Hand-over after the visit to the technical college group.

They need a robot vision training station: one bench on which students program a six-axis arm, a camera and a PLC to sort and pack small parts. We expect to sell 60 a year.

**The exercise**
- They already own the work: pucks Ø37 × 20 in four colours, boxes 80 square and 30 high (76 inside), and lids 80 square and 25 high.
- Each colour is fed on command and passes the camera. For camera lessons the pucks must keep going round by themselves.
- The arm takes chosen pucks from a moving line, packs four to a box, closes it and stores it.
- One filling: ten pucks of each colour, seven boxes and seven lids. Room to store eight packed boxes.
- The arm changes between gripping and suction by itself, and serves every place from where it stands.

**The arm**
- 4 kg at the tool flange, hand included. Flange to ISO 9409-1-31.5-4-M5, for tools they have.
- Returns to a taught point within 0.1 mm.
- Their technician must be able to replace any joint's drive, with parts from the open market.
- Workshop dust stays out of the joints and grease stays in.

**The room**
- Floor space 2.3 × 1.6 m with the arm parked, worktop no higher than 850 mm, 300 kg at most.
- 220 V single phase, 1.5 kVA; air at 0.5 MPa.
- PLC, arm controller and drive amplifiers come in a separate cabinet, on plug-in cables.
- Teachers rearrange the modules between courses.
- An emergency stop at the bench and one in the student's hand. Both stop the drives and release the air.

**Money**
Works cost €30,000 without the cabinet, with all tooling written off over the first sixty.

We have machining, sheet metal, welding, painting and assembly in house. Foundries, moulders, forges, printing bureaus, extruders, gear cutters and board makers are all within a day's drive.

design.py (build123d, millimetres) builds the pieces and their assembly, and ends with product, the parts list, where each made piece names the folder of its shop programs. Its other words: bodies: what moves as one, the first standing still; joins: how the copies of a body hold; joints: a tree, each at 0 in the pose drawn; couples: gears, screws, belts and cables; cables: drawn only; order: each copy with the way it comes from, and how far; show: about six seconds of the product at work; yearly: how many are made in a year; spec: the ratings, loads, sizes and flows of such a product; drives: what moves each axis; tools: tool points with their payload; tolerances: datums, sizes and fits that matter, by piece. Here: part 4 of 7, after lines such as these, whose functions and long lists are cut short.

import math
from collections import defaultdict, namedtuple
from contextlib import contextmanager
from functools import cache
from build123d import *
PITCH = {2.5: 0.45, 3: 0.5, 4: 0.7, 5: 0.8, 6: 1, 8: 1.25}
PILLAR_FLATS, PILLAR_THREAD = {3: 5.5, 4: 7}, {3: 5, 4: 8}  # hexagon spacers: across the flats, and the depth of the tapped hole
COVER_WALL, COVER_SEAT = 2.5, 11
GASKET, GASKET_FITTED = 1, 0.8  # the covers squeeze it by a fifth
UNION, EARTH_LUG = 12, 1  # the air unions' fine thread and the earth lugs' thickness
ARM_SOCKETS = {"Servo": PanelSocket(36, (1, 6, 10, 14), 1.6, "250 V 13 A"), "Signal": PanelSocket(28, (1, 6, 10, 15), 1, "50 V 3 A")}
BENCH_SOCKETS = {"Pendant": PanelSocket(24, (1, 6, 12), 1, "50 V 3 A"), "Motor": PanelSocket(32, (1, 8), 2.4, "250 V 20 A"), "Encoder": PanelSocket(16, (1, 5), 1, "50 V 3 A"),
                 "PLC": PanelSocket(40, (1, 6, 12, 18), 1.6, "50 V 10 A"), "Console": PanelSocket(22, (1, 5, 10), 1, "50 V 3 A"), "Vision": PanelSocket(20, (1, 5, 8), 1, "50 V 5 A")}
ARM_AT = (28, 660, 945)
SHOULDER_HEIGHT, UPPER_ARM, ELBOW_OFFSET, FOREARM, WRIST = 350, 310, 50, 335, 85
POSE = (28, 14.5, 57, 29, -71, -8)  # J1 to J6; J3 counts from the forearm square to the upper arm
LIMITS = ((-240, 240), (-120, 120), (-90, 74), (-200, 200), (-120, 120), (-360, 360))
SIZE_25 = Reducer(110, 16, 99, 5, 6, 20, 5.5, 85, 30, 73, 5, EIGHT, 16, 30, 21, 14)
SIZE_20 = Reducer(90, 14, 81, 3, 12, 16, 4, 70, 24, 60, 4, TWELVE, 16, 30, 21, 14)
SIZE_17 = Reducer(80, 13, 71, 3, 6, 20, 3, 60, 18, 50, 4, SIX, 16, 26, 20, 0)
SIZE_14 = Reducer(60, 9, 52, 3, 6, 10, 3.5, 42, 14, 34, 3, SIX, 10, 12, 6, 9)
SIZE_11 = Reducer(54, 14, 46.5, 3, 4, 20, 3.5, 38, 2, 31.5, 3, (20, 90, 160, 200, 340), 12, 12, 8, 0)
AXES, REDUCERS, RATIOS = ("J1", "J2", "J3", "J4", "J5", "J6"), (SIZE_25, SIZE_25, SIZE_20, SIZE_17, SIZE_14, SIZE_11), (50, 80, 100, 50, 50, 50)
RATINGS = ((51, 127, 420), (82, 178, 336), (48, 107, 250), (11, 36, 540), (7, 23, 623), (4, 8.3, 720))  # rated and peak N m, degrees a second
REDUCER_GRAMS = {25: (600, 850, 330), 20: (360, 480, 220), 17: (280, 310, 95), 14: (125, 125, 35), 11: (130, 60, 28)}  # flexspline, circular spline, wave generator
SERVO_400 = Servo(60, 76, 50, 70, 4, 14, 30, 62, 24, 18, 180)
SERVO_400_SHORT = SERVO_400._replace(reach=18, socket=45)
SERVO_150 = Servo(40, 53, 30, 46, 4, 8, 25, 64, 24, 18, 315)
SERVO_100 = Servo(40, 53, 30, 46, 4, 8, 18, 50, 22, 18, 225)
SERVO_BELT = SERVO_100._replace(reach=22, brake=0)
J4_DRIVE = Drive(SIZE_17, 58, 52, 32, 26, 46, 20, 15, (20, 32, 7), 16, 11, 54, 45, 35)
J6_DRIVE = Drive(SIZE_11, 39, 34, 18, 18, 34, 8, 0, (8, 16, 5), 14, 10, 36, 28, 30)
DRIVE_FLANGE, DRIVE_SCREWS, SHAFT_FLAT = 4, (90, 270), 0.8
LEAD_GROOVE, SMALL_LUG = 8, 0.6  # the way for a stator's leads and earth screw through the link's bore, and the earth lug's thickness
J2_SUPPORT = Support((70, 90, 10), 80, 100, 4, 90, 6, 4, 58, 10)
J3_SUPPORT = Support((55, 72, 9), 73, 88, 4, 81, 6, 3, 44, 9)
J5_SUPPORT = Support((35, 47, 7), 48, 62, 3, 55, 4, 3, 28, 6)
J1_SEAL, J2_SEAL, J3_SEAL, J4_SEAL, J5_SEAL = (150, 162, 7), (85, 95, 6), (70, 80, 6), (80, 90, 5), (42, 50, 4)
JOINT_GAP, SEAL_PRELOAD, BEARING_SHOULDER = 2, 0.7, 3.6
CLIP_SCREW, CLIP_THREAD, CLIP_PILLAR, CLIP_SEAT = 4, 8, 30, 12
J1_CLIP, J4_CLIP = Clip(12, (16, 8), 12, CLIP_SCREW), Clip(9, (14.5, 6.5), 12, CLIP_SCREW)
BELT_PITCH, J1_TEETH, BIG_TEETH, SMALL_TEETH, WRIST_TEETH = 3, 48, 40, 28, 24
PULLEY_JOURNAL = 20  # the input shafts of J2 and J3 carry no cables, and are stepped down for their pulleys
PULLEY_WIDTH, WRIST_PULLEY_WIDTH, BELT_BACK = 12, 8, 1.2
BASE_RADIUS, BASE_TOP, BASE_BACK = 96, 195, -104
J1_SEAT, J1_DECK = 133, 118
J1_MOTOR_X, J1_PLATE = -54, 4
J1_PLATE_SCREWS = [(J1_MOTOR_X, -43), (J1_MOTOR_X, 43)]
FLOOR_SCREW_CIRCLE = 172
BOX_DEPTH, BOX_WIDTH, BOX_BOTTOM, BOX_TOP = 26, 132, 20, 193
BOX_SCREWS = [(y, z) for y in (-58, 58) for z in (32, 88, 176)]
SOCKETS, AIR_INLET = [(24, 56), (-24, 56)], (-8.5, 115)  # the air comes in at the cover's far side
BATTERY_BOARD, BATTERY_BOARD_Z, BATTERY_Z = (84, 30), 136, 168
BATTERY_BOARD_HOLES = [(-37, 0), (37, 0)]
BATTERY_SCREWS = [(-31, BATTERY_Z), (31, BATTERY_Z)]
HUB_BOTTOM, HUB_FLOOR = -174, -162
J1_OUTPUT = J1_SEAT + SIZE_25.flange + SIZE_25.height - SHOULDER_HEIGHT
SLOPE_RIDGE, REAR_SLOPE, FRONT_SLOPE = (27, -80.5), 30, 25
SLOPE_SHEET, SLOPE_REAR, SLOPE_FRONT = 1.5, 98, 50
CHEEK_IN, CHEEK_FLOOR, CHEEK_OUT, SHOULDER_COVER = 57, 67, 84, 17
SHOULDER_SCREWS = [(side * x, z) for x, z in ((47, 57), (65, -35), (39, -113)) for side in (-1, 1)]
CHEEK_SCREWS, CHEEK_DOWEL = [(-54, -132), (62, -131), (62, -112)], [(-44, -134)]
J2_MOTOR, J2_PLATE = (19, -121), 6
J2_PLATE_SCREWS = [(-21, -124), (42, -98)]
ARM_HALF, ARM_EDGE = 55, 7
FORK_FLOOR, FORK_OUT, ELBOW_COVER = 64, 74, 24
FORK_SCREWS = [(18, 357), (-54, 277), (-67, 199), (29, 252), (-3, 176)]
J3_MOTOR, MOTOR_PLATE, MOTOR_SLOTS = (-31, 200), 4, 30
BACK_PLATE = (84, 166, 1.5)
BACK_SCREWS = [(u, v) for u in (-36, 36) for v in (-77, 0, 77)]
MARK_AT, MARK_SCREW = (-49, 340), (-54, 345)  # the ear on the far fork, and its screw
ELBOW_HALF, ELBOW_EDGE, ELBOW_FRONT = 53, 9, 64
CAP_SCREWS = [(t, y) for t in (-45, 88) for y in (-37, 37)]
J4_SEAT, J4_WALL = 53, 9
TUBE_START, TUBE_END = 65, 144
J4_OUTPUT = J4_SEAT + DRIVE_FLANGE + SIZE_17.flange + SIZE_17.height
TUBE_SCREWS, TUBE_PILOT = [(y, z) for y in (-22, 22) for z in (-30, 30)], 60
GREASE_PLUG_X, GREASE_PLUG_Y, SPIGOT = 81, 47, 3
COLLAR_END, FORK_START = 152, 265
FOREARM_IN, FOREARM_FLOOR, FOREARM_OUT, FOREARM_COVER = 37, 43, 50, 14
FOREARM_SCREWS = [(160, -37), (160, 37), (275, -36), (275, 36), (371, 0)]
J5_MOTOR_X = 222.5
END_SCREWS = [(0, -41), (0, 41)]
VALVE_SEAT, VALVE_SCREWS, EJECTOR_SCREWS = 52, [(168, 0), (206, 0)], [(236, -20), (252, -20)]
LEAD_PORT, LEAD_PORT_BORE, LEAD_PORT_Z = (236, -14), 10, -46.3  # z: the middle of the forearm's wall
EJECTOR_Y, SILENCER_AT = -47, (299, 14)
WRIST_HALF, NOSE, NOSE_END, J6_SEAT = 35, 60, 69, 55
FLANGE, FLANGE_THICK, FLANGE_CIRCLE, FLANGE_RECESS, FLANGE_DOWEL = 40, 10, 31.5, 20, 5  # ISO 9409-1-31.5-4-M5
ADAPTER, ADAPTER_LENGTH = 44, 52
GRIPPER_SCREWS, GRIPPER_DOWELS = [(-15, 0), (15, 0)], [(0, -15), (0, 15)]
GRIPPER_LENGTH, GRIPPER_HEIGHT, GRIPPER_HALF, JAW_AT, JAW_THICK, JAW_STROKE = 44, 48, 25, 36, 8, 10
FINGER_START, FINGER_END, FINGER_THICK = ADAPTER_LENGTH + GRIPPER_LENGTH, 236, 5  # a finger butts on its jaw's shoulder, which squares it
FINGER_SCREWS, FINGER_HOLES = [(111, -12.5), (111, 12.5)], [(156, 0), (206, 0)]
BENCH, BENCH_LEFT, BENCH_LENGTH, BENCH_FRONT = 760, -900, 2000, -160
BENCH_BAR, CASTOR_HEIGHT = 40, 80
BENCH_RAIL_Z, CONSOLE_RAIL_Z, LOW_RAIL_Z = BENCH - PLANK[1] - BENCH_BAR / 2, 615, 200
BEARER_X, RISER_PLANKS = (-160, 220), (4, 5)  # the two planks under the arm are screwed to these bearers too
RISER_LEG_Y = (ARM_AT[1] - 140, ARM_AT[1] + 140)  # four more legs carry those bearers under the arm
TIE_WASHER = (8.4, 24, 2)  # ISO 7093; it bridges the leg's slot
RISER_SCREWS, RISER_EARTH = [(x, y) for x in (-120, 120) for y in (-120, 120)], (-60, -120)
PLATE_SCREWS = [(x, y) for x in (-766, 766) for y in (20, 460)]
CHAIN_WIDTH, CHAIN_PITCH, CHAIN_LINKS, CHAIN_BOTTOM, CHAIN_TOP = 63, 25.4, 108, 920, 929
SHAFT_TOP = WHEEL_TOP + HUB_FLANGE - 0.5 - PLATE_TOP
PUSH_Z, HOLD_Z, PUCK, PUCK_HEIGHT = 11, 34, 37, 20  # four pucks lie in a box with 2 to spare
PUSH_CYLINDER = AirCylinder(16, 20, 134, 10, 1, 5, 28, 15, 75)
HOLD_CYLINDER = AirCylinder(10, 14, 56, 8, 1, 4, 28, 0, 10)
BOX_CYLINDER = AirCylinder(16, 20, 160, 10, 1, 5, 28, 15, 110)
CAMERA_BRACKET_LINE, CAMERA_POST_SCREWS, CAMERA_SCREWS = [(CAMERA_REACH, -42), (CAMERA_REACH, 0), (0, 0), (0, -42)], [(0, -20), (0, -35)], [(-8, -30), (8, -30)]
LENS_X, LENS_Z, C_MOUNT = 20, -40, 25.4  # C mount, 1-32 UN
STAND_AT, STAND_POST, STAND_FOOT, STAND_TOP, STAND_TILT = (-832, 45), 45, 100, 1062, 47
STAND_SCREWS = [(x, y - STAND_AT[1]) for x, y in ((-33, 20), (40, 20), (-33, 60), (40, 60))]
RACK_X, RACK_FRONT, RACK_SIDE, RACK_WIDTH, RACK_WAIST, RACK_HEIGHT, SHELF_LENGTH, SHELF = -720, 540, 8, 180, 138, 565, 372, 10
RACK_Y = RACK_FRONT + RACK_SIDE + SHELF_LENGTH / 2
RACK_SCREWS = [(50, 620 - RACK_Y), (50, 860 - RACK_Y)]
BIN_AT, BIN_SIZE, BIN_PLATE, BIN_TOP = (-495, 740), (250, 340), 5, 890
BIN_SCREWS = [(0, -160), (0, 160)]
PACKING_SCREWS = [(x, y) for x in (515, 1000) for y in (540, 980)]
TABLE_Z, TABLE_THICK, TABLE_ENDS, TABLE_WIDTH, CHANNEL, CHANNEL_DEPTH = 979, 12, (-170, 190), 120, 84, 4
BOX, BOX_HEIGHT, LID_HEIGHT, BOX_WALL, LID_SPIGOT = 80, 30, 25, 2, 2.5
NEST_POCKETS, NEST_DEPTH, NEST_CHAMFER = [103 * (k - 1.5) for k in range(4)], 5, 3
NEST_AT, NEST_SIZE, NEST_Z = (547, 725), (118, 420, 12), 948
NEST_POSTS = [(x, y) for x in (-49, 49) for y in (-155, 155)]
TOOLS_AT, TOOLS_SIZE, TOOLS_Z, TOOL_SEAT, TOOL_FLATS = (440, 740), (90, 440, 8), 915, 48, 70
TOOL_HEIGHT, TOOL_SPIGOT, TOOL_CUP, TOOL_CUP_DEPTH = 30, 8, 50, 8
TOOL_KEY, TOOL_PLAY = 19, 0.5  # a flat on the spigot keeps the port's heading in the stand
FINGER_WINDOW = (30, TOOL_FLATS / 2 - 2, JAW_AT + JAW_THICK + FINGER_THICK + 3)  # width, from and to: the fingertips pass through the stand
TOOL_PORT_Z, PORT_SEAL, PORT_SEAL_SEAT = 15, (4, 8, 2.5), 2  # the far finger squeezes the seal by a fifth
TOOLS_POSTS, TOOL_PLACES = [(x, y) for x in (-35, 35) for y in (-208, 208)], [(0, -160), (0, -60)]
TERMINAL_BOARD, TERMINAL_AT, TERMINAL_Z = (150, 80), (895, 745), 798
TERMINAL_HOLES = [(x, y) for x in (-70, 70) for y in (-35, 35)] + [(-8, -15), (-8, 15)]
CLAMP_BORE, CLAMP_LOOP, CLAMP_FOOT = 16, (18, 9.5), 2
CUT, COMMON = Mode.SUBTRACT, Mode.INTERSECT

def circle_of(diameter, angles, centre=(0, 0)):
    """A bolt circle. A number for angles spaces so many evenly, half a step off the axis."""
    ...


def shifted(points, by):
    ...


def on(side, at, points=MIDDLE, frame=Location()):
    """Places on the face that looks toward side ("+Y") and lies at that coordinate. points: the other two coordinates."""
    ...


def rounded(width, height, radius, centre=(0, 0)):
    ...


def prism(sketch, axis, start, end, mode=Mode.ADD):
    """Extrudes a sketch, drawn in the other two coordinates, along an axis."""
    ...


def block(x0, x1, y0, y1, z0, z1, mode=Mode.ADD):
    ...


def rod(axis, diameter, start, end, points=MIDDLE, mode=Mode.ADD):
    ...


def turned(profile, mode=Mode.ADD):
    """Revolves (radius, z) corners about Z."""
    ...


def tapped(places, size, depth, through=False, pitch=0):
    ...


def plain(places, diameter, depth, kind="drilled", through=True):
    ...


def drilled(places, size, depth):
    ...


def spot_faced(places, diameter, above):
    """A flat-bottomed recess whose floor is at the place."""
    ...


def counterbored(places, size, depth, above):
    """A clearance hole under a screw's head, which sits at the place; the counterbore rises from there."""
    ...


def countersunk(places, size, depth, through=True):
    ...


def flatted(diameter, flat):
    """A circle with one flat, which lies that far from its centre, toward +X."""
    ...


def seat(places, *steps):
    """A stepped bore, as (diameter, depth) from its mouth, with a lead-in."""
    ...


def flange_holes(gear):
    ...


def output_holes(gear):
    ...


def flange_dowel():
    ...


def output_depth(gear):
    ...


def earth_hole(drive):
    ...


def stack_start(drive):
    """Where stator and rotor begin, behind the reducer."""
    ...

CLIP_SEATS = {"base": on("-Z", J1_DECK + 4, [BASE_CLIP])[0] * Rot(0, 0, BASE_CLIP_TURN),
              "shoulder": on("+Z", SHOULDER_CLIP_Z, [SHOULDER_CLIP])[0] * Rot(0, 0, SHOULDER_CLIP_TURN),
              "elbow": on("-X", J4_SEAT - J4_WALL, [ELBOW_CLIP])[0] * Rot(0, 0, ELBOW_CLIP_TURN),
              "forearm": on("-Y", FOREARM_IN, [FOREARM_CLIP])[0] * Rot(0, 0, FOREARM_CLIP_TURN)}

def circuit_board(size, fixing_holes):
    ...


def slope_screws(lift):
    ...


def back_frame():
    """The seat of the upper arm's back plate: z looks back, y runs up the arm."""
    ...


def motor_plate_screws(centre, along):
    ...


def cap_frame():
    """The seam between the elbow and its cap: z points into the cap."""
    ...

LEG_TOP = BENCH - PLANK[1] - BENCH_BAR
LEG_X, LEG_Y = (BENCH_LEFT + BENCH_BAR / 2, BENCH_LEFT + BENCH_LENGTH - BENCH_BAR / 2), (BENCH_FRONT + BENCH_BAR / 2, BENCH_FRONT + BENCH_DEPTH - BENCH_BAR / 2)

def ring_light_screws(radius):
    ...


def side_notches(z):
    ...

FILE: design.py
def make_box():
    with BuildPart() as part:
        prism(rounded(BOX, BOX, 8), "Z", 0, BOX_HEIGHT)
        prism(rounded(BOX - 2 * BOX_WALL, BOX - 2 * BOX_WALL, 6), "Z", BOX_WALL, BOX_HEIGHT, CUT)
        side_notches(BOX_HEIGHT)
    return part.part


def make_lid():
    """Its spigot locates it in the box. Its flat top takes the suction cup, and lets the next lid of the stack slide."""
    spigot = BOX - 2 * BOX_WALL - 0.6
    with BuildPart() as part:
        prism(rounded(spigot, spigot, 6), "Z", 0, LID_SPIGOT)
        chamfer(part.faces().sort_by(Axis.Z)[0].edges(), 1)
        prism(rounded(BOX, BOX, 8), "Z", LID_SPIGOT, LID_HEIGHT)
        prism(rounded(spigot - 2 * BOX_WALL, spigot - 2 * BOX_WALL, 4), "Z", 0, LID_HEIGHT - BOX_WALL, CUT)
        side_notches(LID_SPIGOT)
    return part.part


def make_barrel_sensor():
    with BuildPart() as part:
        rod("Z", 12, -CHANNEL_DEPTH - 1, -50)
        rod("Z", 20, -TABLE_THICK, -TABLE_THICK - 5)
        rod("Z", 14, -50, -34)
    return part.part


def nest_pocket(y, wider=0):
    return rounded(BOX + 2 + 2 * wider, BOX + 2 + 2 * wider, 8 + wider, (0, y))


def make_nest():
    """z = 0 is its top."""
    width, length, thick = NEST_SIZE
    with BuildPart() as part:
        block(-width / 2, width / 2, -length / 2, length / 2, -thick, 0)
        for y in NEST_POCKETS:
            prism(nest_pocket(y), "Z", -NEST_DEPTH, 0, CUT)
            loft([Plane.XY.offset(-NEST_CHAMFER) * nest_pocket(y), nest_pocket(y, NEST_CHAMFER)], ruled=True, mode=CUT)
        counterbored(on("+Z", -5, NEST_POSTS), 5, thick, 5)
    return part.part


def make_tool_stand():
    width, length, thick = TOOLS_SIZE
    with BuildPart() as part:
        prism(rounded(width, length, 3), "Z", -thick, 0)
        across, near, far = FINGER_WINDOW
        (_, first), (_, second) = TOOL_PLACES
        for place in TOOL_PLACES:
            prism(Pos(*place) * flatted(TOOL_SEAT + 2 * TOOL_PLAY, TOOL_KEY + TOOL_PLAY), "Z", -thick, 0, CUT)
        for start, end in ((first - far, first - near), (first + near, second - near), (second + near, second + far)):
            prism(rounded(across, end - start, 2, (0, (start + end) / 2)), "Z", -thick, 0, CUT)
        prism(rounded(56, 150, 8, (0, 100)), "Z", -thick, 0, CUT)
        drilled(on("+Z", 0, TOOLS_POSTS), 5, thick)
    return part.part


def tool_plan():
    with BuildSketch() as plan:
        RegularPolygon(TOOL_FLATS / 2, 8, major_radius=False, rotation=22.5)
    return plan.sketch


def tool_port():
    """The floor of the seal's seat, on one of the flats that the fingers take."""
    return on("+Y", TOOL_FLATS / 2 - PORT_SEAL_SEAT, [(0, TOOL_PORT_Z)])


def make_tool_holder():
    """The fingers take it by two flats. The vacuum comes in through the far finger and goes down to the suction cup."""
    with BuildPart() as part:
        prism(tool_plan(), "Z", 0, TOOL_HEIGHT)
        prism(flatted(TOOL_SEAT, TOOL_KEY), "Z", -TOOL_SPIGOT, 0)
        chamfer(part.faces().sort_by(Axis.Z)[0].edges(), 1)
        countersunk(on("-Y", -TOOL_FLATS / 2, [(0, TOOL_PORT_Z)]), 4, 6, through=False)  # in the flat for the near finger
        seat(on("+Z", TOOL_HEIGHT), (TOOL_CUP, TOOL_CUP_DEPTH))
        tapped(on("-Z", -TOOL_SPIGOT), 5, 10)
        plain(on("-Z", -TOOL_SPIGOT), 4.2, TOOL_SPIGOT + TOOL_PORT_Z + 2, through=False)
        spot_faced(tool_port(), PORT_SEAL[1], PORT_SEAL_SEAT)
        plain(tool_port(), 3.4, TOOL_FLATS / 2 - PORT_SEAL_SEAT, through=False)
    return part.part


def make_suction_cup():
    with BuildPart() as part:
        turned([(1, 8), (2.5, 8), (2.5, 0), (5, 0), (5, -30), (10, -38), (9, -38), (3, -32), (1, -32)])
    return part.part


def make_terminal_board():
    return circuit_board(TERMINAL_BOARD, TERMINAL_HOLES)


def make_pillar(length, size=3):
    """A hexagon spacer with a stud below and a tapped hole above."""
    with BuildPart() as part:
        with BuildSketch():
            RegularPolygon(PILLAR_FLATS[size] / 2, 6, major_radius=False)
        extrude(amount=length)
        rod("Z", size, -6, 0)
        rod("Z", size, length, length - PILLAR_THREAD[size], mode=CUT)
    return part.part


def make_monitor():
    with BuildPart() as part:
        prism(rounded(180, 130, 30), "Z", 0, 12)
        block(-25, 25, 16, 36, 12, 220)
        prism(rounded(300, 300, 6, (0, 240)), "Y", -18, 16)
        prism(rounded(272, 262, 2, (0, 246)), "Y", -18, -16, CUT)
    return part.part


def make_vision_controller():
    with BuildPart() as part:
        prism(rounded(110, 140, 4), "Z", 0, 235)
        with Locations(*[(x, 0, 235) for x in range(-36, 37, 12)]):
            Box(4, 100, 4, mode=CUT)
    return part.part


# ================================================================ parts list
GREY, WHITE, BLACK, RED, BLUE = "#c3c9cb paint", "#f1f0e6 plastic", "black plastic", "#a3171b paint", "#3d63b0 paint"
CASTING, PLATE, PROFILE, STAINLESS, STEEL, NYLON, ACETAL = "aluminium A356", "aluminium 6061-T6", "aluminium 6063-T6", "stainless steel 304", "mild steel S235", "PA12", "acetal (POM)"
ANODISED = "anodised aluminium"
PIECES = {}


def made(material, finish, *names):
    for name in names:
        PIECES[name] = {"folder": name.lower().replace(" ", "_"), "material": material, "finish": finish}


def bought(name, sold_as, material, finish, grams=None, threads=None):
    PIECES[name] = {"bought": sold_as, "material": material, "finish": finish}
    PIECES[name].update({key: value for key, value in (("grams", grams), ("threads", threads)) if value})


def threads(places, size, depth, male=False, pitch=None):
    return [{"male": male, "d": size, "pitch": pitch or PITCH[size], "from": point(p), "to": point(p, 0, 0, -depth)} for p in places]


def point(frame, x=0, y=0, z=0):
    return [round(v, 3) for v in (frame * Pos(x, y, z)).position]


def heading(frame, side):
    k, sign = "XYZ".index(side[1]), 1 if side[0] == "+" else -1
    return [round(v, 6) for v in (frame * Pos(*[(i == k) * sign for i in range(3)])).position - frame.position]


made(CASTING, GREY, "Base", "Shoulder", "Shoulder cheek", "Upper arm", "Elbow", "Forearm tube", "Forearm", "Wrist")
made(NYLON, GREY, "Connector cover", "Shoulder cover", "Near elbow cover", "Far elbow cover", "Elbow cap", "Forearm cover", "Valve cover")
made(NYLON, BLACK, "Belt guard")
made("rubber EPDM", "dark grey rubber", "Shoulder gasket", "Elbow gasket", "Forearm gasket")
made("steel DC01", GREY, "Floor plate", "Slope plate", "Back plate", "Forearm end plate", "Console", "Console floor", "Console end")
made(STAINLESS, "stainless steel", "J1 motor plate", "J2 motor plate", "Small motor plate", "Sprocket")
made(STAINLESS, "polished stainless steel", "Deck", "Fence", "Deflector", "Camera bracket", "Rack apron")
made("stainless steel 303", "stainless steel", "J4 rotor shaft", "J6 rotor shaft", "Tool flange", "Idler shaft", "Idler roller", "Drive roller")
made(PLATE, "aluminium", "J2 sleeve", "J3 sleeve", "J5 sleeve", "J4 motor housing", "J6 motor housing", "J1 cable guide", "J4 cable guide")
made(PLATE, ANODISED, "Hand adapter", "Finger", "Button plate", "Socket plate", "Conveyor plate", "Wheel hub", "Wheel cap", "Idler pedestal", "Front belt bar", "Rear belt bar", "Belt bed",
     "Feeder body", "Feeder top", "Feeder plate", "Tube cap", "Rack side", "Rack shelf", "Rack floor", "Bin plate", "Packing plate", "Magazine table", "Magazine base",
     "Magazine rim", "Magazine rod", "Cylinder bracket", "Nest", "Tool stand", "Tool holder")
made(PROFILE, ANODISED, "Bench leg", "Riser leg", "Bench rail", "Bench tie", "Bench bearer", "Bench plank", "Riser plank", "Corner post", "Middle post", "Top rail", "End rail", "Cross rail", "Side rail",
     "Middle rail", "Inner rail", "Feeder bed", "Camera post", "Bin post", "Bin side", "Bin end", "Table post", "Nest post", "Tools post")
made(ACETAL, WHITE, "Chain guide", "Chain wheel", "Feed tube", "Puck pusher", "Box pusher")
made(STEEL, RED, "Riser foot", "Riser tube", "Riser top")
made(STEEL, BLUE, "Stand foot", "Stand post", "Stand holder", "Stand hook")
made("FR4", "green", "Battery board", "Terminal board")

for axis, gear, size, ratio in zip(AXES, REDUCERS, (25, 25, 20, 17, 14, 11), RATIOS):
    unit = f"strain wave reducer size {size}, {ratio}:1, hollow, with crossed-roller bearing"
    flexspline, circular_spline, generator = REDUCER_GRAMS[size]
    bought(f"{axis} flexspline", unit, "steel", "steel", flexspline)
    bought(f"{axis} crossed rollers", unit, "steel", "chrome")
    bought(f"{axis} circular spline", unit, "steel", "blackened steel", circular_spline, threads(on("+Z", gear.height, output_holes(gear)), gear.out_screw, output_depth(gear)))
    bought(f"{axis} wave generator", unit, "steel", "steel", generator)
for name, watts, servo, torque, grams in (("J1", 400, SERVO_400_SHORT, 1.27, 1500), ("J2", 400, SERVO_400, 1.27, 1500), ("J3", 150, SERVO_150, 0.48, 750), ("Small", 100, SERVO_100, 0.32, 600)):
    unit = f"AC servo motor 200 V {watts} W, {torque} N m, 6500 rpm at most, {servo.reach} mm shaft, with 24 V brake and absolute encoder"
    bought(f"{name} servo stator", unit, "steel", "black paint", 0.52 * grams, threads(on("+Z", 0, circle_of(servo.circle, 4)), servo.screw, 8))
    bought(f"{name} servo rotor", unit, "steel", "steel", 0.2 * grams)
    bought(f"{name} servo brake", unit, "steel", "dark grey paint", 0.24 * grams)
    bought(f"{name} servo encoder", unit, "PBT-GF30", BLACK, 0.04 * grams)
BELT_SERVO = f"AC servo motor 200 V 100 W, 0.32 N m, 6500 rpm at most, {SERVO_BELT.reach} mm shaft, with encoder, without brake"
bought("Belt servo stator", BELT_SERVO, "steel", "black paint", 312, threads(on("+Z", 0, circle_of(SERVO_BELT.circle, 4)), SERVO_BELT.screw, 8))
bought("Belt servo rotor", BELT_SERVO, "steel", "steel", 105)
bought("Belt servo encoder", BELT_SERVO, "PBT-GF30", BLACK, 24)
for axis, watts, torque, grams in (("J4", 100, 0.32, 260), ("J6", 50, 0.16, 90)):
    bought(f"{axis} stator", f"frameless servo motor 200 V {watts} W, {torque} N m, with sleeved leads", "steel", "copper", 0.72 * grams)
    bought(f"{axis} rotor", f"frameless servo motor 200 V {watts} W, {torque} N m, with sleeved leads", "steel", "blackened steel", 0.28 * grams)
    bought(f"{axis} brake", f"spring-applied brake 24 V, {1.5 * torque:g} N m", "steel", "dark grey paint", 0.6 * grams)
    bought(f"{axis} brake disc", f"spring-applied brake 24 V, {1.5 * torque:g} N m", "steel", "steel", 0.08 * grams)
    bought(f"{axis} encoder", f"absolute encoder 5 V for the {watts} W motor", "PBT-GF30", BLACK, 0.12 * grams)
    bought(f"{axis} code disc", f"absolute encoder 5 V for the {watts} W motor", "steel", "chrome", 0.03 * grams)
for name, number in (("J2", 6814), ("J3", 6811), ("J5", 6807), ("J4", 6804), ("J6", 688), ("Idler", 6004), ("Roller", 688)):
    for ring in ("inner", "outer"):
        bought(f"{name} {ring} ring", f"sealed ball bearing {number}" if number in (6814, 6811, 6807) else f"BEARING {number}", "steel", "steel")
for axis, kind, size in (("J1", "lip", J1_SEAL), ("J2", "face", J2_SEAL), ("J3", "face", J3_SEAL), ("J4", "lip", J4_SEAL), ("J5", "face", J5_SEAL)):
    bought(f"{axis} seal", "{} seal {} x {} x {}".format(kind, *size), "rubber NBR", "black rubber")
for name, teeth, bore, form in (("J1 reducer pulley", J1_TEETH, 30, "no flanges"), ("Reducer pulley", BIG_TEETH, PULLEY_JOURNAL, "no flanges"), ("J1 motor pulley", SMALL_TEETH, 14, "flanges"),
                                ("J2 motor pulley", SMALL_TEETH, 14, "flanges and hub"), ("J3 motor pulley", SMALL_TEETH, 8, "flanges and hub"), ("Wrist pulley", WRIST_TEETH, 12, "no flanges"),
                                ("Small pulley", WRIST_TEETH, 8, "flanges"), ("Roller pulley", WRIST_TEETH, 8, "no flanges")):
    bought(name, f"S3M pulley, {teeth} teeth, bore {bore}, with {form}", PLATE, "aluminium")
for name, length in (("J1 belt", 225), ("J2 belt", 348), ("J3 belt", 330), ("J5 belt", 297), ("Roller belt", 195)):
    bought(name, f"toothed belt S3M, {length} long", "rubber CR", "black rubber")
for name, socket in (ARM_SOCKETS | BENCH_SOCKETS).items():
    shell = socket.shell
    bought(f"{name} socket", f"keyed round panel socket, shell {shell}, {sum(socket.rings)} contacts, {socket.rating}", "zinc", "dark grey paint", round(shell ** 2 / 17), threads(on("+Z", 0), shell, 14, True, 1))
    if name in ARM_SOCKETS:
        bought(f"{name} socket nut", f"ring nut M{shell} x 1", "zinc", "zinc steel", threads=threads(on("+Z", 4), shell, 4, pitch=1))
    else:
        bought(f"{name} back shell", f"back shell M{shell} x 1 with cable clamp", "PA6-GF30 V0", BLACK, threads=threads(on("+Z", -3), shell, 14, pitch=1))
bought("Cable clamp", f"rubber-lined cable clip {CLAMP_BORE} mm", "steel", "zinc steel")
for axis, clip in (("J1", J1_CLIP), ("J4", J4_CLIP)):
    bought(f"{axis} harness clip", f"rubber-lined cable clip {clip.bore} mm", "steel", "zinc steel")
bought("Clip pillar", f"hexagon spacer M{CLIP_SCREW} x {CLIP_PILLAR}", "brass", "brass",
       threads=threads(on("+Z", 0), CLIP_SCREW, 6, True) + threads(on("+Z", CLIP_PILLAR), CLIP_SCREW, PILLAR_THREAD[CLIP_SCREW]))
bought("Small earth lug", "ring terminal M3 with a toothed eye, for the earth wire", "copper", "zinc steel")
bought("Air union", "push-in bulkhead union M12 x 1", "brass", "chrome", threads=threads(on("+Z", 0), UNION, 14, True, 1))
bought("Union nut", "ring nut M12 x 1", "brass", "chrome", threads=threads(on("+Z", 4), UNION, 4, pitch=1))
bought("Earth lug", "ring terminal M6 with a toothed eye, for the earth wire", "copper", "zinc steel")
bought("Button nut", "ring nut M22 x 1", "PA6", BLACK, threads=threads(on("+Z", 6), 22, 6, pitch=1))
bought("Battery", "lithium encoder battery 3.6 V with protection and plug", "ABS", "#3050a0 plastic", 30)
bought("Short pillar", "hexagon spacer M3 x 6", "brass", "brass", threads=threads(on("+Z", 0), 3, 6, True) + threads(on("+Z", 6), 3, 5))
bought("Tall pillar", "hexagon spacer M3 x 30", "brass", "brass", threads=threads(on("+Z", 0), 3, 6, True) + threads(on("+Z", 30), 3, 5))
GRIPPER = "wide parallel gripper cylinder, bore 16, stroke 20, with reed switches"
bought("Gripper body", GRIPPER, PLATE, ANODISED, 260)
bought("Gripper jaw", GRIPPER, PLATE, ANODISED, 110, threads(on("-Y", -JAW_AT - JAW_THICK, FINGER_SCREWS), 4, JAW_THICK))
bought("Hand valve", "block of two solenoid valves 24 V 1 W, with a non-return valve in its inlet", PLATE, "aluminium", 110)
bought("Ejector", "vacuum ejector", PLATE, "aluminium", 90, threads(on("+X", SILENCER_AT[0], [(EJECTOR_Y, SILENCER_AT[1])]), 10, 6, pitch=1))
bought("Silencer", "exhaust silencer M10 x 1", "PP", BLACK, 6, threads(on("+Z", 0), 10, 6, True, 1))
bought("Hose barb", "barbed elbow M3 for 2 mm tube", "brass", "chrome", threads=threads(on("+Z", 0), 3, 4, True))
bought("Lead grommet", "grommet for a 10 mm hole", "rubber CR", "black rubber")
bought("Slot nut M4", "slot nut M4 for 6 mm slots", "steel", "zinc steel", threads=threads(on("+Z", -0.4), 4, 5.2))
bought("Slot nut M3", "slot nut M3 for 6 mm slots", "steel", "zinc steel", threads=threads(on("+Z", -0.4), 3, 5.2))
bought("Slot nut M6", "slot nut M6 for 8 mm slots", "steel", "zinc steel", threads=threads(on("+Z", -0.4), 6, 9.6))
bought("Slot nut M8", "slot nut M8 for 8 mm slots", "steel", "zinc steel", threads=threads(on("+Z", -3), 8, 7))
bought("Gusset", "corner bracket 28 x 28 for 20 mm profile", "aluminium A380", "aluminium")
bought("Bench brace", "corner bracket 80 x 80 for 40 mm profile", "aluminium A380", "aluminium")
bought("Tie washer", "large washer {} x {} x {}".format(*TIE_WASHER), "steel", "zinc steel")
bought("Grommet", "grommet for a 20 mm hole", "rubber CR", "black rubber")
bought("Castor", "levelling castor, 250 kg", "steel", "dark grey paint", 700, threads(on("+Z", CASTOR_HEIGHT + 16), 8, 16, True))
PIECES["Tapping screw"] = {"bought": "TAPPING 2.9x9.5"}
PIECES["Rod nut"] = {"bought": "ISO4035 M5"}
for name, colour, sold_as in (("Reset", "#e08a10", "push button"), ("Start", "#0a8a40", "push button"), ("Stop", "#9a1018", "push button"), ("Run", "#30d060", "lamp"), ("Emergency", "#e01818", "emergency stop")):
    bought(f"{name} body", f"{name.lower()} {sold_as} 22 mm, 24 V", "PA6", "chrome", 30, threads(on("+Z", 0), 22, 24, True, 1))
    bought(f"{name} cap", f"{name.lower()} {sold_as} 22 mm, 24 V", "PC", f"{colour} plastic", 5)
bought("Chain", f"side-flexing conveyor chain {CHAIN_WIDTH} mm, {CHAIN_LINKS} links of {CHAIN_PITCH} pitch", ACETAL, "#3a3c40 plastic", 2300)
bought("Wheel key", "parallel key DIN 6885 6 x 6 x 20", "steel", "steel")
GEAR_MOTOR = "three-phase worm gear motor 220 V 40 W, 120:1"
bought("Gear motor", GEAR_MOTOR, "aluminium A380", "#5a6688 paint", 4200)
bought("Gear motor shaft", GEAR_MOTOR, "steel", "steel", 700, threads(on("+Z", SHAFT_TOP), 6, 12))
bought("Carrying belt", "endless elastic polyurethane belt 40 x 1, fitted with 4 % stretch", "TPU", "#26282a plastic")
bought("Handle", "bridge handle, 110 mm centres", "PA6", BLACK)
bought("Duct", "slotted wiring duct 30 x 30", "PVC", "#6a757a plastic")
bought("Valve bank", "bank of ten solenoid valves 24 V 1 W", PLATE, "black paint", 900)
bought("Regulator", "air filter regulator, 0.5 MPa, with a solenoid dump valve 24 V 2 W that exhausts when it is off", "PBT-GF30", WHITE, 250)
bought("Feeder sensor", "photoelectric sensor 24 V", "ABS", BLACK, 15)
bought("Beam sensor", "diffuse photoelectric sensor 24 V", "ABS", "#2f7fd0 plastic", 15)
bought("Fibre sensor", "fibre sensor 24 V", "ABS", BLACK, 15)
bought("Barrel sensor", "photoelectric sensor M12, 24 V", "brass", "dark grey paint", 25, threads(on("+Z", -CHANNEL_DEPTH - 1), 12, TABLE_THICK - CHANNEL_DEPTH - 1, True, 1))
for name, air, grams in (("Push", PUSH_CYLINDER, 130), ("Hold", HOLD_CYLINDER, 35), ("Box", BOX_CYLINDER, 160)):
    unit = f"miniature air cylinder, CJ2 series, bore {air.bore}, stroke {air.stroke}, with speed valves" + " and a reed switch" * (air.stroke > 10)
    bought(f"{name} cylinder", unit, STAINLESS, "stainless steel", 0.75 * grams, threads(on("+Z", 8), air.nose, 8, True, air.pitch))
    bought(f"{name} piston", unit, STAINLESS, "chrome", 0.25 * grams, air.thread and threads(on("+Z", air.tip), air.rod, air.thread, True))
bought("Post cap", "end cap for 30 mm profile", "PA6", BLACK)
bought("Camera", "C-mount colour camera 12 V 2 W", PLATE, "black paint", 90, threads(on("-X", 0, CAMERA_SCREWS), 3, 5) + threads(on("-Z", LENS_Z, [(LENS_X, 0)]), C_MOUNT, 5, pitch=0.794))
bought("Lens", "C-mount lens 12 mm", PLATE, "black paint", 80, threads(on("+Z", 4), C_MOUNT, 4, True, 0.794))
bought("Ring light", "LED ring light 24 V 3 W", PLATE, "black paint", 110, threads(ring_light_screws(33), 3, 15))
PENDANT = "teach pendant 24 V with enabling switch and emergency stop"
bought("Pendant", PENDANT, "ABS", "#3b4044 plastic", 620)
for name, finish, grams in (("guard", BLACK, 220), ("screen", "#7fb04a plastic", 20), ("keys", "#aab4bc plastic", 20), ("collar", "#d8c020 plastic", 5), ("stop", "#c02020 plastic", 15)):
    bought(f"Pendant {name}", PENDANT, "ABS", finish, grams)
bought("Bin", "stacking bin 300 x 200", "PP", "#8d9396 plastic")
bought("Port seal", "soft rubber sealing ring {} x {} x {}, 40 Shore A".format(*PORT_SEAL), "rubber NBR", "black rubber")
bought("Suction cup", "suction cup 20 mm on an M5 stem", "rubber NBR", "black rubber", 12, threads(on("+Z", 8), 5, 8, True))
for name, sold_as, material, finish in (("Puck", f"training workpiece {PUCK} x {PUCK_HEIGHT}", ACETAL, WHITE), ("Box", "training box 80 x 80", "ABS", BLACK), ("Lid", "training box lid 80 x 80", "ABS", BLACK)):
    bought(name, sold_as, material, finish)
    PIECES[name]["prop"] = True
bought("Monitor", "15 inch monitor 24 V 18 W", "ABS", BLACK, 2600)
bought("Vision controller", "vision controller 24 V 60 W, with Ethernet, a trigger input and a 12 V camera port", "steel", "#9aa0a8 paint", 1800)

# ================================================================ assembly, step by step
# The screws of the arm, the hand and the wheels, and the set screws go in with thread-locker.
PLACES, BODIES, STEPS = defaultdict(list), defaultdict(list, bench=[]), [[]]
JOINS, JOINTS, COUPLES, DRIVES, MOTORS, EARTH_LUGS, BENCH_TOP = [], [], [], [], {}, [], []
HOME = Location()
UP = [0, 0, 1]


def copy(name, place, body):
    PLACES[name].append(place)
    BODIES[body].append(f"{name}-{len(PLACES[name])}")
    return BODIES[body][-1]


def step(copies, way=UP, travel=600, **how):
    STEPS[-1].append({"put": copies, **(how or {"from": way, "travel": travel})})
    return copies


def put(name, places, body="bench", way="+Z", travel=600, **how):
    """Sets copies of a piece at their places; way is the side of the first place that they come from, or a direction."""
    places = places if isinstance(places, list) else [places]
    return step([copy(name, place, body) for place in places], heading(places[0], way) if isinstance(way, str) else way, travel, **how)


@contextmanager
def group(name, way=UP, travel=600, **how):
    """What is put inside is built aside, and then fitted as one."""
    STEPS.append([])
    yield
    steps = STEPS.pop()
    STEPS[-1].append({"group": name, "steps": steps})
    step(["@" + name], way, travel, **how)


def screws(size, length, places, body="bench", kind="Screw", then=None, clear=14):
    """then: the way out sideways, where there is no room to draw them straight back; they first stand clear by so much."""
    name = f"{kind} M{size}x{length}"
    PIECES[name] = {"bought": {"Screw": "ISO4762", "Button screw": "ISO7380", "Sunk screw": "ISO10642", "Set screw": "ISO4026"}[kind] + f" M{size}x{length}"}
    by_way = defaultdict(list)
    for place in places:
        by_way[tuple(heading(place, "+Z"))].append(place)
    for way, alike in by_way.items():
        put(name, alike, body, travel=length + 4, **({"path": [[(length + clear) * v for v in way], then]} if then else {}))


def button_screws(size, length, places, body="bench"):
    screws(size, length, places, body, "Button screw")


def sunk_screws(size, length, places, body="bench"):
    screws(size, length, places, body, "Sunk screw")


def earth(place):
    """A lug on a screw of its own; its teeth cut through paint and anodising."""
    EARTH_LUGS.append(place)
    put("Earth lug", place, travel=20)
    screws(6, 10, [place * Pos(0, 0, EARTH_LUG)])


def slot_nuts(size, places, along="X", travel=1400):
    """They slide in from a rail's end; along is the way that the slot runs, in each place."""
    put(f"Slot nut M{size}", [p * Rot(0, 0, 90 * (along == "Y")) for p in places], way="+X", travel=travel)


def join(how, first, second):
    JOINS.extend([a, b, how] for a in first for b in second)


def joint(name, on_body, frame, side="+Z", kind="hinge", **more):
    JOINTS.append({"name": name, "type": kind, "on": on_body, "moves": more.pop("moves", name), "at": point(frame), "axis": heading(frame, side), **more})


def drive(name, by, rated, peak, speed, brake=False):
    DRIVES.append({"joint": name, "by": by, "rated": rated, "peak": peak, "speed": speed, "brake": brake})


def towards(frame, target):
    """The frame, turned about its z until its x points at the target frame."""
    there = (frame.inverse() * target).position
    return frame * Rot(0, 0, math.degrees(math.atan2(there.Y, there.X)))


# ---------------------------------------------------------------- the arm
F_BASE = Pos(*ARM_AT)
F_SHOULDER = F_BASE * Rot(0, 0, POSE[0]) * Pos(0, 0, SHOULDER_HEIGHT)
F_UPPER = F_SHOULDER * Rot(0, POSE[1], 0)
F_ELBOW = F_UPPER * Pos(0, 0, UPPER_ARM) * Rot(0, POSE[2], 0)
F_FOREARM = F_ELBOW * Pos(0, 0, ELBOW_OFFSET) * Rot(POSE[3], 0, 0)
F_WRIST = F_FOREARM * Pos(FOREARM, 0, 0) * Rot(0, POSE[4], 0)
F_HAND = F_WRIST * Pos(WRIST, 0, 0) * Rot(POSE[5], 0, 0)
ARM_AIR = on("+Y", BOX_WIDTH / 2, [AIR_INLET], F_BASE * Pos(BASE_BACK, 0, 0))[0]
F_FAR_FINGER = F_HAND * Rot(180, 0, 0)
HOSE_BARB = on("-Y", -JAW_AT - JAW_THICK - FINGER_THICK, FINGER_HOLES[1:], F_FAR_FINGER)[0]
LINKS = ("bench", "shoulder", "upper arm", "elbow", "forearm", "wrist", "hand")
CLIP_LOOPS = {}  # by body: the middle of its harness clip, with y along the harness


def fit_reducer(k, gear, frame, output_frame, way):
    """Joint k + 1: its reducer and the screws of its flange. Gives the wave generator."""
    axis, fixed, turning = f"J{k + 1}", LINKS[k], LINKS[k + 1]
    parts = step([copy(f"{axis} flexspline", frame, fixed), copy(f"{axis} crossed rollers", frame, fixed), copy(f"{axis} circular spline", output_frame, turning),
                  copy(f"{axis} wave generator", frame, f"{axis} input")], heading(frame, way), 150)
    heads = on("+Z", -gear.sink, flange_holes(gear), frame) if way == "+Z" else on("-Z", gear.sink - gear.flange, flange_holes(gear), frame)
    screws(gear.screw, gear.length, heads, fixed)
    side = "-Z" if axis in ("J2", "J3", "J5") else "+Z"
    # The controller also keeps the axes from those combinations in which the arm would strike itself or the bench
    joint(axis, fixed, frame, side, moves=turning, range=[limit - POSE[k] for limit in LIMITS[k]])
    joint(f"{axis} input", fixed, frame, side)
    COUPLES.append({"follows": f"{axis} input", "drive": axis, "ratio": RATIOS[k], "between": [parts[3], parts[2]], "unit": True})
    return parts[3]


def output_screws(k, gear, output_frame, grip):
    screws(gear.out_screw, gear.out_length, on("+Z", gear.height + grip, output_holes(gear), output_frame), LINKS[k + 1])


def fit_servo(name, frame, body, rotor_body):
    MOTORS[rotor_body] = frame
    return step([copy(f"{name} servo {part}", frame, rotor_body if part == "rotor" else body) for part in ("stator", "rotor", "brake", "encoder") if f"{name} servo {part}" in PIECES], heading(frame, "-Z"), 150)[:2]


def servo_on_plate(name, servo, plate, thick, frame, body, rotor_body):
    """z = 0 of the frame is the motor's flange, and the plate lies on it."""
    put(plate, frame, body)
    motor = fit_servo(name, frame, body, rotor_body)
    sunk_screws(servo.screw, 10 if thick < 6 else 12, on("+Z", thick, circle_of(servo.circle, 4), frame), body)
    return motor


def fit_pulley(name, frame, shaft, body, way="+Z"):
    """It slips on by hand; the key drives it, and retaining compound keeps its place."""
    pulley = put(name, frame, body, way, 40)
    join("glue", pulley, [shaft])
    return pulley[0]


def fit_belt(name, body, wheels, frames, follower, driver):
    """frames: the two pulleys, whose z axes point the same way."""
    belt = put(name, towards(*frames) * Pos(0, 0, 1), body, in_place="wound")
    COUPLES.append({"follows": follower, "drive": driver, "between": wheels[::-1], "belt": belt[0]})


def belt_stage(k, gear, gear_frame, generator, motor, motor_frame, small, pulleys):
    """The pulley on the wave generator and the belt from the motor's pulley, which is there already."""
    axis, (big_name, width) = f"J{k + 1}", pulleys
    frame = gear_frame * Pos(0, 0, -gear.flange - gear.stub + width) * Rot(180, 0, 0)
    big = fit_pulley(big_name, frame, generator, f"{axis} input")
    joint(f"{axis} motor", LINKS[k], motor_frame)
    fit_belt(f"{axis} belt", LINKS[k], [big, small], (frame, motor_frame), f"{axis} motor", f"{axis} input")
    drive(axis, motor, *RATINGS[k], brake=True)


def fit_bearing(name, frame, inner_body, outer_body, way="+Z"):
    return step([copy(f"{name} inner ring", frame, inner_body), copy(f"{name} outer ring", frame, outer_body)], heading(frame, way), 120)


def fit_seal(axis, frame, host, body):
    join("press", put(f"{axis} seal", frame, body, "-Z", 40), host)


def fit_support(k, support, link_frame, half, barrel):
    """The bearing in a barrel's cable side."""
    _, outer = fit_bearing(f"J{k + 1}", on("+Y", -half, frame=link_frame)[0], LINKS[k], LINKS[k + 1], "-Z")
    join("press", [outer], barrel)


def fit_sleeve(k, support, frame):
    put(f"J{k + 1} sleeve", frame, LINKS[k], "-Z", 60)
    screws(support.screw, 12 if support.web > 6 else 8, on("-Z", -support.thick, circle_of(support.circle, support.count), frame), LINKS[k])


def fit_drive(k, unit, frame):
    """A frameless motor with its bearing, brake, encoder and earth screw."""
    axis, body = f"J{k + 1}", LINKS[k]
    spin, stack, brake, encoder = f"{axis} input", frame * Pos(0, 0, stack_start(unit)), frame * Pos(0, 0, -unit.length), frame * Pos(0, 0, -unit.length - unit.brake)
    with group(f"{axis} motor", heading(frame, "+Z"), 150):
        housing = put(f"{axis} motor housing", frame, body)
        inner, outer = fit_bearing(axis, frame * Pos(0, 0, 2 - unit.length), spin, body)
        stator = put(f"{axis} stator", stack, body, travel=80)
        shaft = put(f"{axis} rotor shaft", frame, spin, travel=120)
        rotor = put(f"{axis} rotor", stack, spin, travel=80)
        step([copy(f"{axis} brake", brake, body), copy(f"{axis} brake disc", brake * Pos(0, 0, -5), spin)], heading(frame, "-Z"), 60)
        code_disc = step([copy(f"{axis} encoder", encoder, body), copy(f"{axis} code disc", encoder * Pos(0, 0, -5), spin)], heading(frame, "-Z"), 60)[1:]
        screws(3, unit.screw_length, on("-Z", -unit.encoder, circle_of(unit.circle, DRIVE_SCREWS), encoder), body)
        lug = frame * earth_hole(unit)[0] * Rot(0, 0, 180)
        put("Small earth lug", lug, body, travel=10)
        button_screws(3, 6, [lug * Pos(0, 0, SMALL_LUG)], body)
    MOTORS[spin] = frame
    join("glue", stator + [outer], housing)  # retaining compound
    join("press", [inner], shaft)
    join("glue", rotor + code_disc, shaft)  # retaining compound
    drive(axis, stator + rotor, *RATINGS[k], brake=True)


def fit_covers(name, gasket_name, frame, body, seat_y, points, size, length, head):
    """The covers on both sides of a link; name: one for each side."""
    flip = {"Shoulder cover": Rot(0, 0, 180), "Forearm cover": Rot(180, 0, 0)}
    for side, piece in zip((-1, 1), name):
        way = heading(frame, "+Y" if side > 0 else "-Y")
        put(gasket_name, frame * Pos(0, side * seat_y + GASKET * (side > 0), 0), body, way, 60)
        put(piece, frame * Pos(0, side * (seat_y + GASKET_FITTED), 0) * (flip.get(piece, HOME) if side > 0 else HOME), body, way, 60)
        screws(size, length, on("+Y" if side > 0 else "-Y", side * (seat_y + GASKET_FITTED + head), points, frame), body)


def fit_sockets(sockets, places):
    for name, place in zip(sockets, places):
        put(f"{name} socket", place, travel=40)
        if name in ARM_SOCKETS:
            put(f"{name} socket nut", place * Pos(0, 0, -7), way="-Z", travel=40)
        else:
            put(f"{name} back shell", place, way="-Z", travel=40)


def past_seal(frame, way, travel):
    """A link's way out of its fork: first toward the cable side, so that the face seal's lip clears the fork's edge."""
    return [[(JOINT_GAP - 0.5) * v for v in heading(frame, "-Y")], [travel * v for v in way]]


def fit_union(place):
    put("Air union", place, travel=40)
    put("Union nut", place * Pos(0, 0, -7), way="-Z", travel=12)

def fit_clip(axis, clip, place, body, pillar=True):
    """It is closed with the axis on its zero mark, in the middle of its range, so that the harness twists equally both ways."""
    if pillar:
        put("Clip pillar", place, body, travel=20)  # with thread-locker
        place = place * Pos(0, 0, CLIP_PILLAR)
    put(f"{axis} harness clip", place, body, travel=20)
    screws(clip.screw, 8, [place * Pos(0, 0, CLAMP_FOOT)], body)
    CLIP_LOOPS[body] = place * Pos(clip.loop[0], 0, clip.loop[1])


def build_waist():
    base = put("Base", F_BASE)
    fit_seal("J1", on("-Z", BASE_TOP, frame=F_BASE)[0], base, "bench")
    gear_frame = F_BASE * Pos(0, 0, J1_SEAT + SIZE_25.flange)
    output = F_SHOULDER * Pos(0, 0, J1_OUTPUT - SIZE_25.height)
    generator = fit_reducer(0, SIZE_25, gear_frame, output, "+Z")
    motor_frame = F_BASE * Pos(J1_MOTOR_X, 0, J1_DECK - J1_PLATE)
    pulley_frame = F_BASE * Pos(J1_MOTOR_X, 0, J1_SEAT - SIZE_25.stub + PULLEY_WIDTH) * Rot(180, 0, 0)
    big_frame = gear_frame * Pos(0, 0, PULLEY_WIDTH - SIZE_25.flange - SIZE_25.stub) * Rot(180, 0, 0)
    big = fit_pulley("J1 reducer pulley", big_frame, generator, "J1 input")
    with group("J1 motor", path=[[0, 0, -4], [8, 0, 0], [0, 0, -30], [46, 0, 0], [0, 0, -150]]):
        motor = servo_on_plate("J1", SERVO_400, "J1 motor plate", J1_PLATE, motor_frame, "bench", "J1 motor")
        small = fit_pulley("J1 motor pulley", pulley_frame, motor[1], "J1 motor", "-Z")
    joint("J1 motor", "bench", motor_frame)
    fit_belt("J1 belt", "bench", [big, small], (big_frame, pulley_frame), "J1 motor", "J1 input")  # it comes in hung on the motor's pulley
    screws(5, 12, on("-Z", J1_DECK - J1_PLATE, J1_PLATE_SCREWS, F_BASE))
    drive("J1", motor, *RATINGS[0], brake=True)
    shoulder = put("Shoulder", F_SHOULDER, "shoulder")
    output_screws(0, SIZE_25, output, HUB_FLOOR - 1 - J1_OUTPUT)
    join("press", put("J1 cable guide", F_SHOULDER * Pos(0, 0, HUB_FLOOR - 1), "shoulder", travel=200), shoulder)
    fit_clip("J1", J1_CLIP, F_SHOULDER * CLIP_SEATS["shoulder"], "shoulder", pillar=False)
    fit_clip("J1", J1_CLIP, F_BASE * CLIP_SEATS["base"], "bench")


def build_shoulder():
    motor_frame = F_SHOULDER * Pos(J2_MOTOR[0], CHEEK_IN - J2_PLATE, J2_MOTOR[1]) * Rot(0, -REAR_SLOPE, 0) * Rot(-90, 0, 0)
    with group("J2 motor", path=[[0, 0, 16], [32 * v for v in heading(F_SHOULDER, "-Y")], [0, 0, 300]]):
        motor = servo_on_plate("J2", SERVO_400, "J2 motor plate", J2_PLATE, motor_frame, "shoulder", "J2 motor")
    screws(5, 16, on("+Y", CHEEK_FLOOR + 1, J2_PLATE_SCREWS, F_SHOULDER), "shoulder")
    pulley_frame = motor_frame * Pos(0, 0, CHEEK_FLOOR + SIZE_25.flange + SIZE_25.stub - PULLEY_WIDTH - CHEEK_IN + J2_PLATE)
    small = fit_pulley("J2 motor pulley", pulley_frame, motor[1], "J2 motor")
    put("Slope plate", F_SHOULDER, "shoulder")
    button_screws(3, 6, [F_SHOULDER * p for p in slope_screws(SLOPE_SHEET)], "shoulder")
    with group("upper arm", path=past_seal(F_SHOULDER, UP, 600)):
        arm = put("Upper arm", F_UPPER, "upper arm")
        fit_seal("J2", on("-Y", ARM_HALF, frame=F_UPPER)[0], arm, "upper arm")
    gear_frame, output = (on("-Y", CHEEK_FLOOR, frame=f)[0] for f in (F_SHOULDER, F_UPPER))
    generator = fit_reducer(1, SIZE_25, gear_frame, output, "-Z")
    output_screws(1, SIZE_25, output, 8)
    fit_support(1, J2_SUPPORT, F_UPPER, ARM_HALF, arm)
    PIECES["Dowel 4x12"] = {"bought": "ISO2338 4x12"}
    join("press", put("Dowel 4x12", on("-Y", 6 - CHEEK_IN, CHEEK_DOWEL, F_SHOULDER), "shoulder", travel=60), ["Shoulder-1"])
    put("Shoulder cheek", F_SHOULDER, "shoulder", "-Y", 100)
    screws(5, 16, on("-Y", -CHEEK_IN - 6, CHEEK_SCREWS, F_SHOULDER), "shoulder")
    fit_sleeve(1, J2_SUPPORT, on("+Y", -CHEEK_FLOOR, frame=F_SHOULDER)[0])
    belt_stage(1, SIZE_25, gear_frame, generator, motor, pulley_frame, small, ("Reducer pulley", PULLEY_WIDTH))


def small_motor(k, name, servo, frame, pulley, height):
    """A 40 mm motor on its slotted plate, put in from the belt side."""
    axis, body = f"J{k + 1}", LINKS[k]
    with group(f"{axis} motor", heading(frame, "+Z"), 150):
        motor = servo_on_plate(name, servo, "Small motor plate", MOTOR_PLATE, frame, body, f"{axis} motor")
        small = fit_pulley(pulley, frame * Pos(0, 0, height), motor[1], f"{axis} motor")
    screws(4, 10, on("+Z", MOTOR_PLATE, motor_plate_screws((0, 0), 0), frame), body)
    return motor, frame * Pos(0, 0, height), small


def build_elbow():
    motor = small_motor(2, "J3", SERVO_150, on("+Y", FORK_FLOOR, [J3_MOTOR], F_UPPER)[0] * Rot(0, 0, 90), "J3 motor pulley", SIZE_20.flange + SIZE_20.stub - PULLEY_WIDTH)
    with group("elbow", path=past_seal(F_UPPER, heading(F_UPPER, "+Z"), 200)):
        elbow = put("Elbow", F_ELBOW, "elbow")
        fit_seal("J3", on("-Y", ELBOW_HALF, frame=F_ELBOW)[0], elbow, "elbow")
    gear_frame, output = on("-Y", FORK_FLOOR, [(0, UPPER_ARM)], F_UPPER)[0], on("-Y", FORK_FLOOR, frame=F_ELBOW)[0]
    generator = fit_reducer(2, SIZE_20, gear_frame, output, "-Z")
    output_screws(2, SIZE_20, output, 7)
    fit_support(2, J3_SUPPORT, F_ELBOW, ELBOW_HALF, elbow)
    fit_sleeve(2, J3_SUPPORT, on("+Y", -FORK_FLOOR, [(0, UPPER_ARM)], F_UPPER)[0])
    belt_stage(2, SIZE_20, gear_frame, generator, *motor, ("Reducer pulley", PULLEY_WIDTH))


def build_forearm():
    back = J4_SEAT + DRIVE_FLANGE
    fit_drive(3, J4_DRIVE, on("+X", back, [(0, ELBOW_OFFSET)], F_ELBOW)[0])
    gear_frame, output = on("+X", back + SIZE_17.flange, [(0, ELBOW_OFFSET)], F_ELBOW)[0], on("+X", back + SIZE_17.flange, frame=F_FOREARM)[0]
    fit_reducer(3, SIZE_17, gear_frame, output, "+Z")
    with group("forearm tube", heading(F_FOREARM, "+X"), 100):
        tube = put("Forearm tube", F_FOREARM, "forearm")
        fit_seal("J4", on("+X", TUBE_START, frame=F_FOREARM)[0], tube, "forearm")
        button_screws(6, 6, on("-Y", -GREASE_PLUG_Y, [(GREASE_PLUG_X, 0)], F_FOREARM), "forearm")
    output_screws(3, SIZE_17, output, 7)
    join("press", put("J4 cable guide", on("+X", J4_OUTPUT + 7, frame=F_FOREARM), "forearm", travel=200), tube)
    put("Forearm", F_FOREARM, "forearm", "+X", 100)
    put("Lead grommet", F_FOREARM * Pos(*LEAD_PORT, LEAD_PORT_Z), "forearm", "-Z", 20)
    screws(5, 16, on("+X", COLLAR_END + 1, TUBE_SCREWS, F_FOREARM), "forearm")
    fit_clip("J4", J4_CLIP, F_ELBOW * CLIP_SEATS["elbow"], "elbow")
    fit_clip("J4", J4_CLIP, F_FOREARM * CLIP_SEATS["forearm"], "forearm")
    put("Forearm end plate", on("+X", FORK_START, frame=F_FOREARM), "forearm", travel=200)
    button_screws(3, 6, on("+X", FORK_START + 1.5, END_SCREWS, F_FOREARM), "forearm")


def build_wrist():
    motor = small_motor(4, "Small", SERVO_100, on("+Y", FOREARM_FLOOR, [(J5_MOTOR_X, 0)], F_FOREARM)[0], "Small pulley", SIZE_14.flange + SIZE_14.stub - WRIST_PULLEY_WIDTH)
    with group("wrist", path=past_seal(F_FOREARM, heading(F_FOREARM, "+X"), 150)):
        wrist = put("Wrist", F_WRIST, "wrist")
        fit_seal("J5", on("-Y", WRIST_HALF, frame=F_WRIST)[0], wrist, "wrist")
    gear_frame, output = on("-Y", FOREARM_FLOOR, [(FOREARM, 0)], F_FOREARM)[0], on("-Y", FOREARM_FLOOR, frame=F_WRIST)[0]
    generator = fit_reducer(4, SIZE_14, gear_frame, output, "-Z")
    output_screws(4, SIZE_14, output, 5)
    fit_support(4, J5_SUPPORT, F_WRIST, WRIST_HALF, wrist)
    fit_sleeve(4, J5_SUPPORT, on("+Y", -FOREARM_FLOOR, [(FOREARM, 0)], F_FOREARM)[0])
    belt_stage(4, SIZE_14, gear_frame, generator, *motor, ("Wrist pulley", WRIST_PULLEY_WIDTH))
    back = J6_SEAT + DRIVE_FLANGE
    fit_drive(5, J6_DRIVE, on("+X", back, frame=F_WRIST)[0])
    face = on("+X", 0, frame=F_HAND)[0]
    output = face * Pos(0, 0, -FLANGE_THICK - SIZE_11.height)
    fit_reducer(5, SIZE_11, on("+X", back + SIZE_11.flange, frame=F_WRIST)[0], output, "+Z")
    put("Tool flange", face, "hand", travel=60)
    output_screws(5, SIZE_11, output, FLANGE_THICK - 4)


def close_arm():
    fit_covers(["Shoulder cover"] * 2, "Shoulder gasket", F_SHOULDER, "shoulder", CHEEK_OUT, SHOULDER_SCREWS, 4, 20, COVER_SEAT)
    fit_covers(["Near elbow cover", "Far elbow cover"], "Elbow gasket", F_UPPER, "upper arm", FORK_OUT, FORK_SCREWS, 4, 20, COVER_SEAT)
    fit_covers(["Forearm cover"] * 2, "Forearm gasket", F_FOREARM, "forearm", FOREARM_OUT, FOREARM_SCREWS, 3, 12, FOREARM_COVER - 7)
    put("Back plate", F_UPPER * back_frame(), "upper arm", travel=60)
    button_screws(4, 8, on("+Z", BACK_PLATE[2], BACK_SCREWS, F_UPPER * back_frame()), "upper arm")
    button_screws(4, 8, on("+Y", ARM_HALF + 12, [MARK_SCREW], F_UPPER), "upper arm")
    put("Elbow cap", F_ELBOW, "elbow", heading(F_ELBOW * cap_frame(), "+Z"), 120)
    screws(4, 16, on("+Z", 9, CAP_SCREWS, F_ELBOW * cap_frame()), "elbow")
    put("Floor plate", F_BASE * Pos(0, 0, 2), way="-Z", travel=60)
    button_screws(3, 6, on("-Z", 2, circle_of(FLOOR_SCREW_CIRCLE, 4), F_BASE))
    board = on("-X", BASE_BACK, [(0, BATTERY_BOARD_Z)], F_BASE)[0]
    put("Short pillar", on("+Z", 0, BATTERY_BOARD_HOLES, board), travel=30)
    put("Battery board", board * Pos(0, 0, 6), travel=60)
    screws(3, 6, on("+Z", 7.6, BATTERY_BOARD_HOLES, board))
    put("Battery", on("-X", BASE_BACK, [(0, BATTERY_Z)], F_BASE), travel=60)
    screws(3, 8, on("-X", BASE_BACK - 3, BATTERY_SCREWS, F_BASE))
    with group("connector cover", [-1, 0, 0], 100):
        put("Connector cover", F_BASE * Pos(BASE_BACK, 0, 0))
        fit_sockets(ARM_SOCKETS, on("-X", BASE_BACK - BOX_DEPTH, SOCKETS, F_BASE))
        fit_union(ARM_AIR)
    screws(4, 16, on("-X", BASE_BACK - 8, BOX_SCREWS, F_BASE))


def build_hand():
    face = on("+X", 0, frame=F_HAND)[0]
    PIECES["Dowel 5x8"], PIECES["Dowel 5x12"] = {"bought": "ISO2338 5x8"}, {"bought": "ISO2338 5x12"}
    join("press", put("Dowel 5x8", on("+Z", -14, flange_dowel(), face), "hand", travel=40), ["Tool flange-1"])
    with group("hand adapter", heading(face, "+Z"), 60):
        adapter = put("Hand adapter", face, "hand")
        join("press", put("Dowel 5x12", on("-Z", 7, flange_dowel(), face), "hand", travel=40), adapter)
    join("press", put("Dowel 4x12", on("+Z", ADAPTER_LENGTH - 7, GRIPPER_DOWELS, face), "hand", travel=40), adapter)
    screws(5, 25, on("+Z", 18, circle_of(FLANGE_CIRCLE, 4), face), "hand")
    sides = {"near finger": F_HAND, "far finger": F_FAR_FINGER}
    body, *jaws = step([copy("Gripper body", F_HAND, "hand"), *[copy("Gripper jaw", frame, name) for name, frame in sides.items()]], heading(F_HAND, "+X"), 100)
    screws(4, 16, on("+X", ADAPTER_LENGTH + 8, GRIPPER_SCREWS, F_HAND), "hand")
    for (name, frame), jaw in zip(sides.items(), jaws):
        put("Finger", frame * Pos(0, -JAW_AT - JAW_THICK, 0), name, "-Y", 40)
        screws(4, 12, on("-Y", -JAW_AT - JAW_THICK - FINGER_THICK, FINGER_SCREWS, frame), name)
        joint(name, "hand", frame, "+Y", "slide", range=[0, JAW_STROKE])
        drive(name, [body, jaw], 45, 60, 100)
    put("Hose barb", HOSE_BARB, "far finger", travel=12)
    seat_frame = F_FOREARM * Pos(0, 0, VALVE_SEAT)
    put("Valve cover", seat_frame, "forearm", travel=60)
    put("Hand valve", seat_frame * Pos(0, 0, 15), "forearm", travel=60)
    screws(4, 25, on("+Z", 19, VALVE_SCREWS, seat_frame), "forearm")
    put("Ejector", seat_frame, "forearm", travel=60)
    screws(4, 10, on("+Z", 4, EJECTOR_SCREWS, seat_frame), "forearm")
    put("Silencer", on("+X", SILENCER_AT[0], [(EJECTOR_Y, SILENCER_AT[1])], seat_frame), "forearm", travel=12)


# ---------------------------------------------------------------- the bench
UPRIGHT, ACROSS = Rot(0, -90, 0), Rot(0, 0, 90)


def on_bench(points, grip, length):
    """Screws through a module's plate, grip thick, into the bench's slot nuts."""
    screws(6, length, on("+Z", BENCH + grip, points))


BENCH_FIXINGS = (PLATE_SCREWS + shifted(RISER_SCREWS, ARM_AT) + shifted(STAND_SCREWS, STAND_AT) + shifted(RACK_SCREWS, (RACK_X, RACK_Y)) + shifted(BIN_SCREWS, BIN_AT) + PACKING_SCREWS)


def clamp_cables(places):
    put("Cable clamp", places, travel=30)
    screws(6, 10, [place * Pos(0, 0, CLAMP_FOOT) for place in places])


def bench_braces():
    """Their frames, with x along the beam and z down the leg: under the console rails, and under the bearers."""
    half, rail = BENCH_BAR / 2, CONSOLE_RAIL_Z - BENCH_BAR / 2
    along = [Plane((x + way * half, y, rail), (way, 0, 0), (0, 0, -1)).location for x, way in zip(LEG_X, (1, -1)) for y in LEG_Y]
    legs = [(x, y, way) for x in LEG_X for y, way in zip(LEG_Y, (1, -1))] + [(x, y, way) for x in BEARER_X for y in RISER_LEG_Y for way in (1, -1)]
    return along, [Plane((x, y + way * half, LEG_TOP), (0, way, 0), (0, 0, -1)).location for x, y, way in legs]
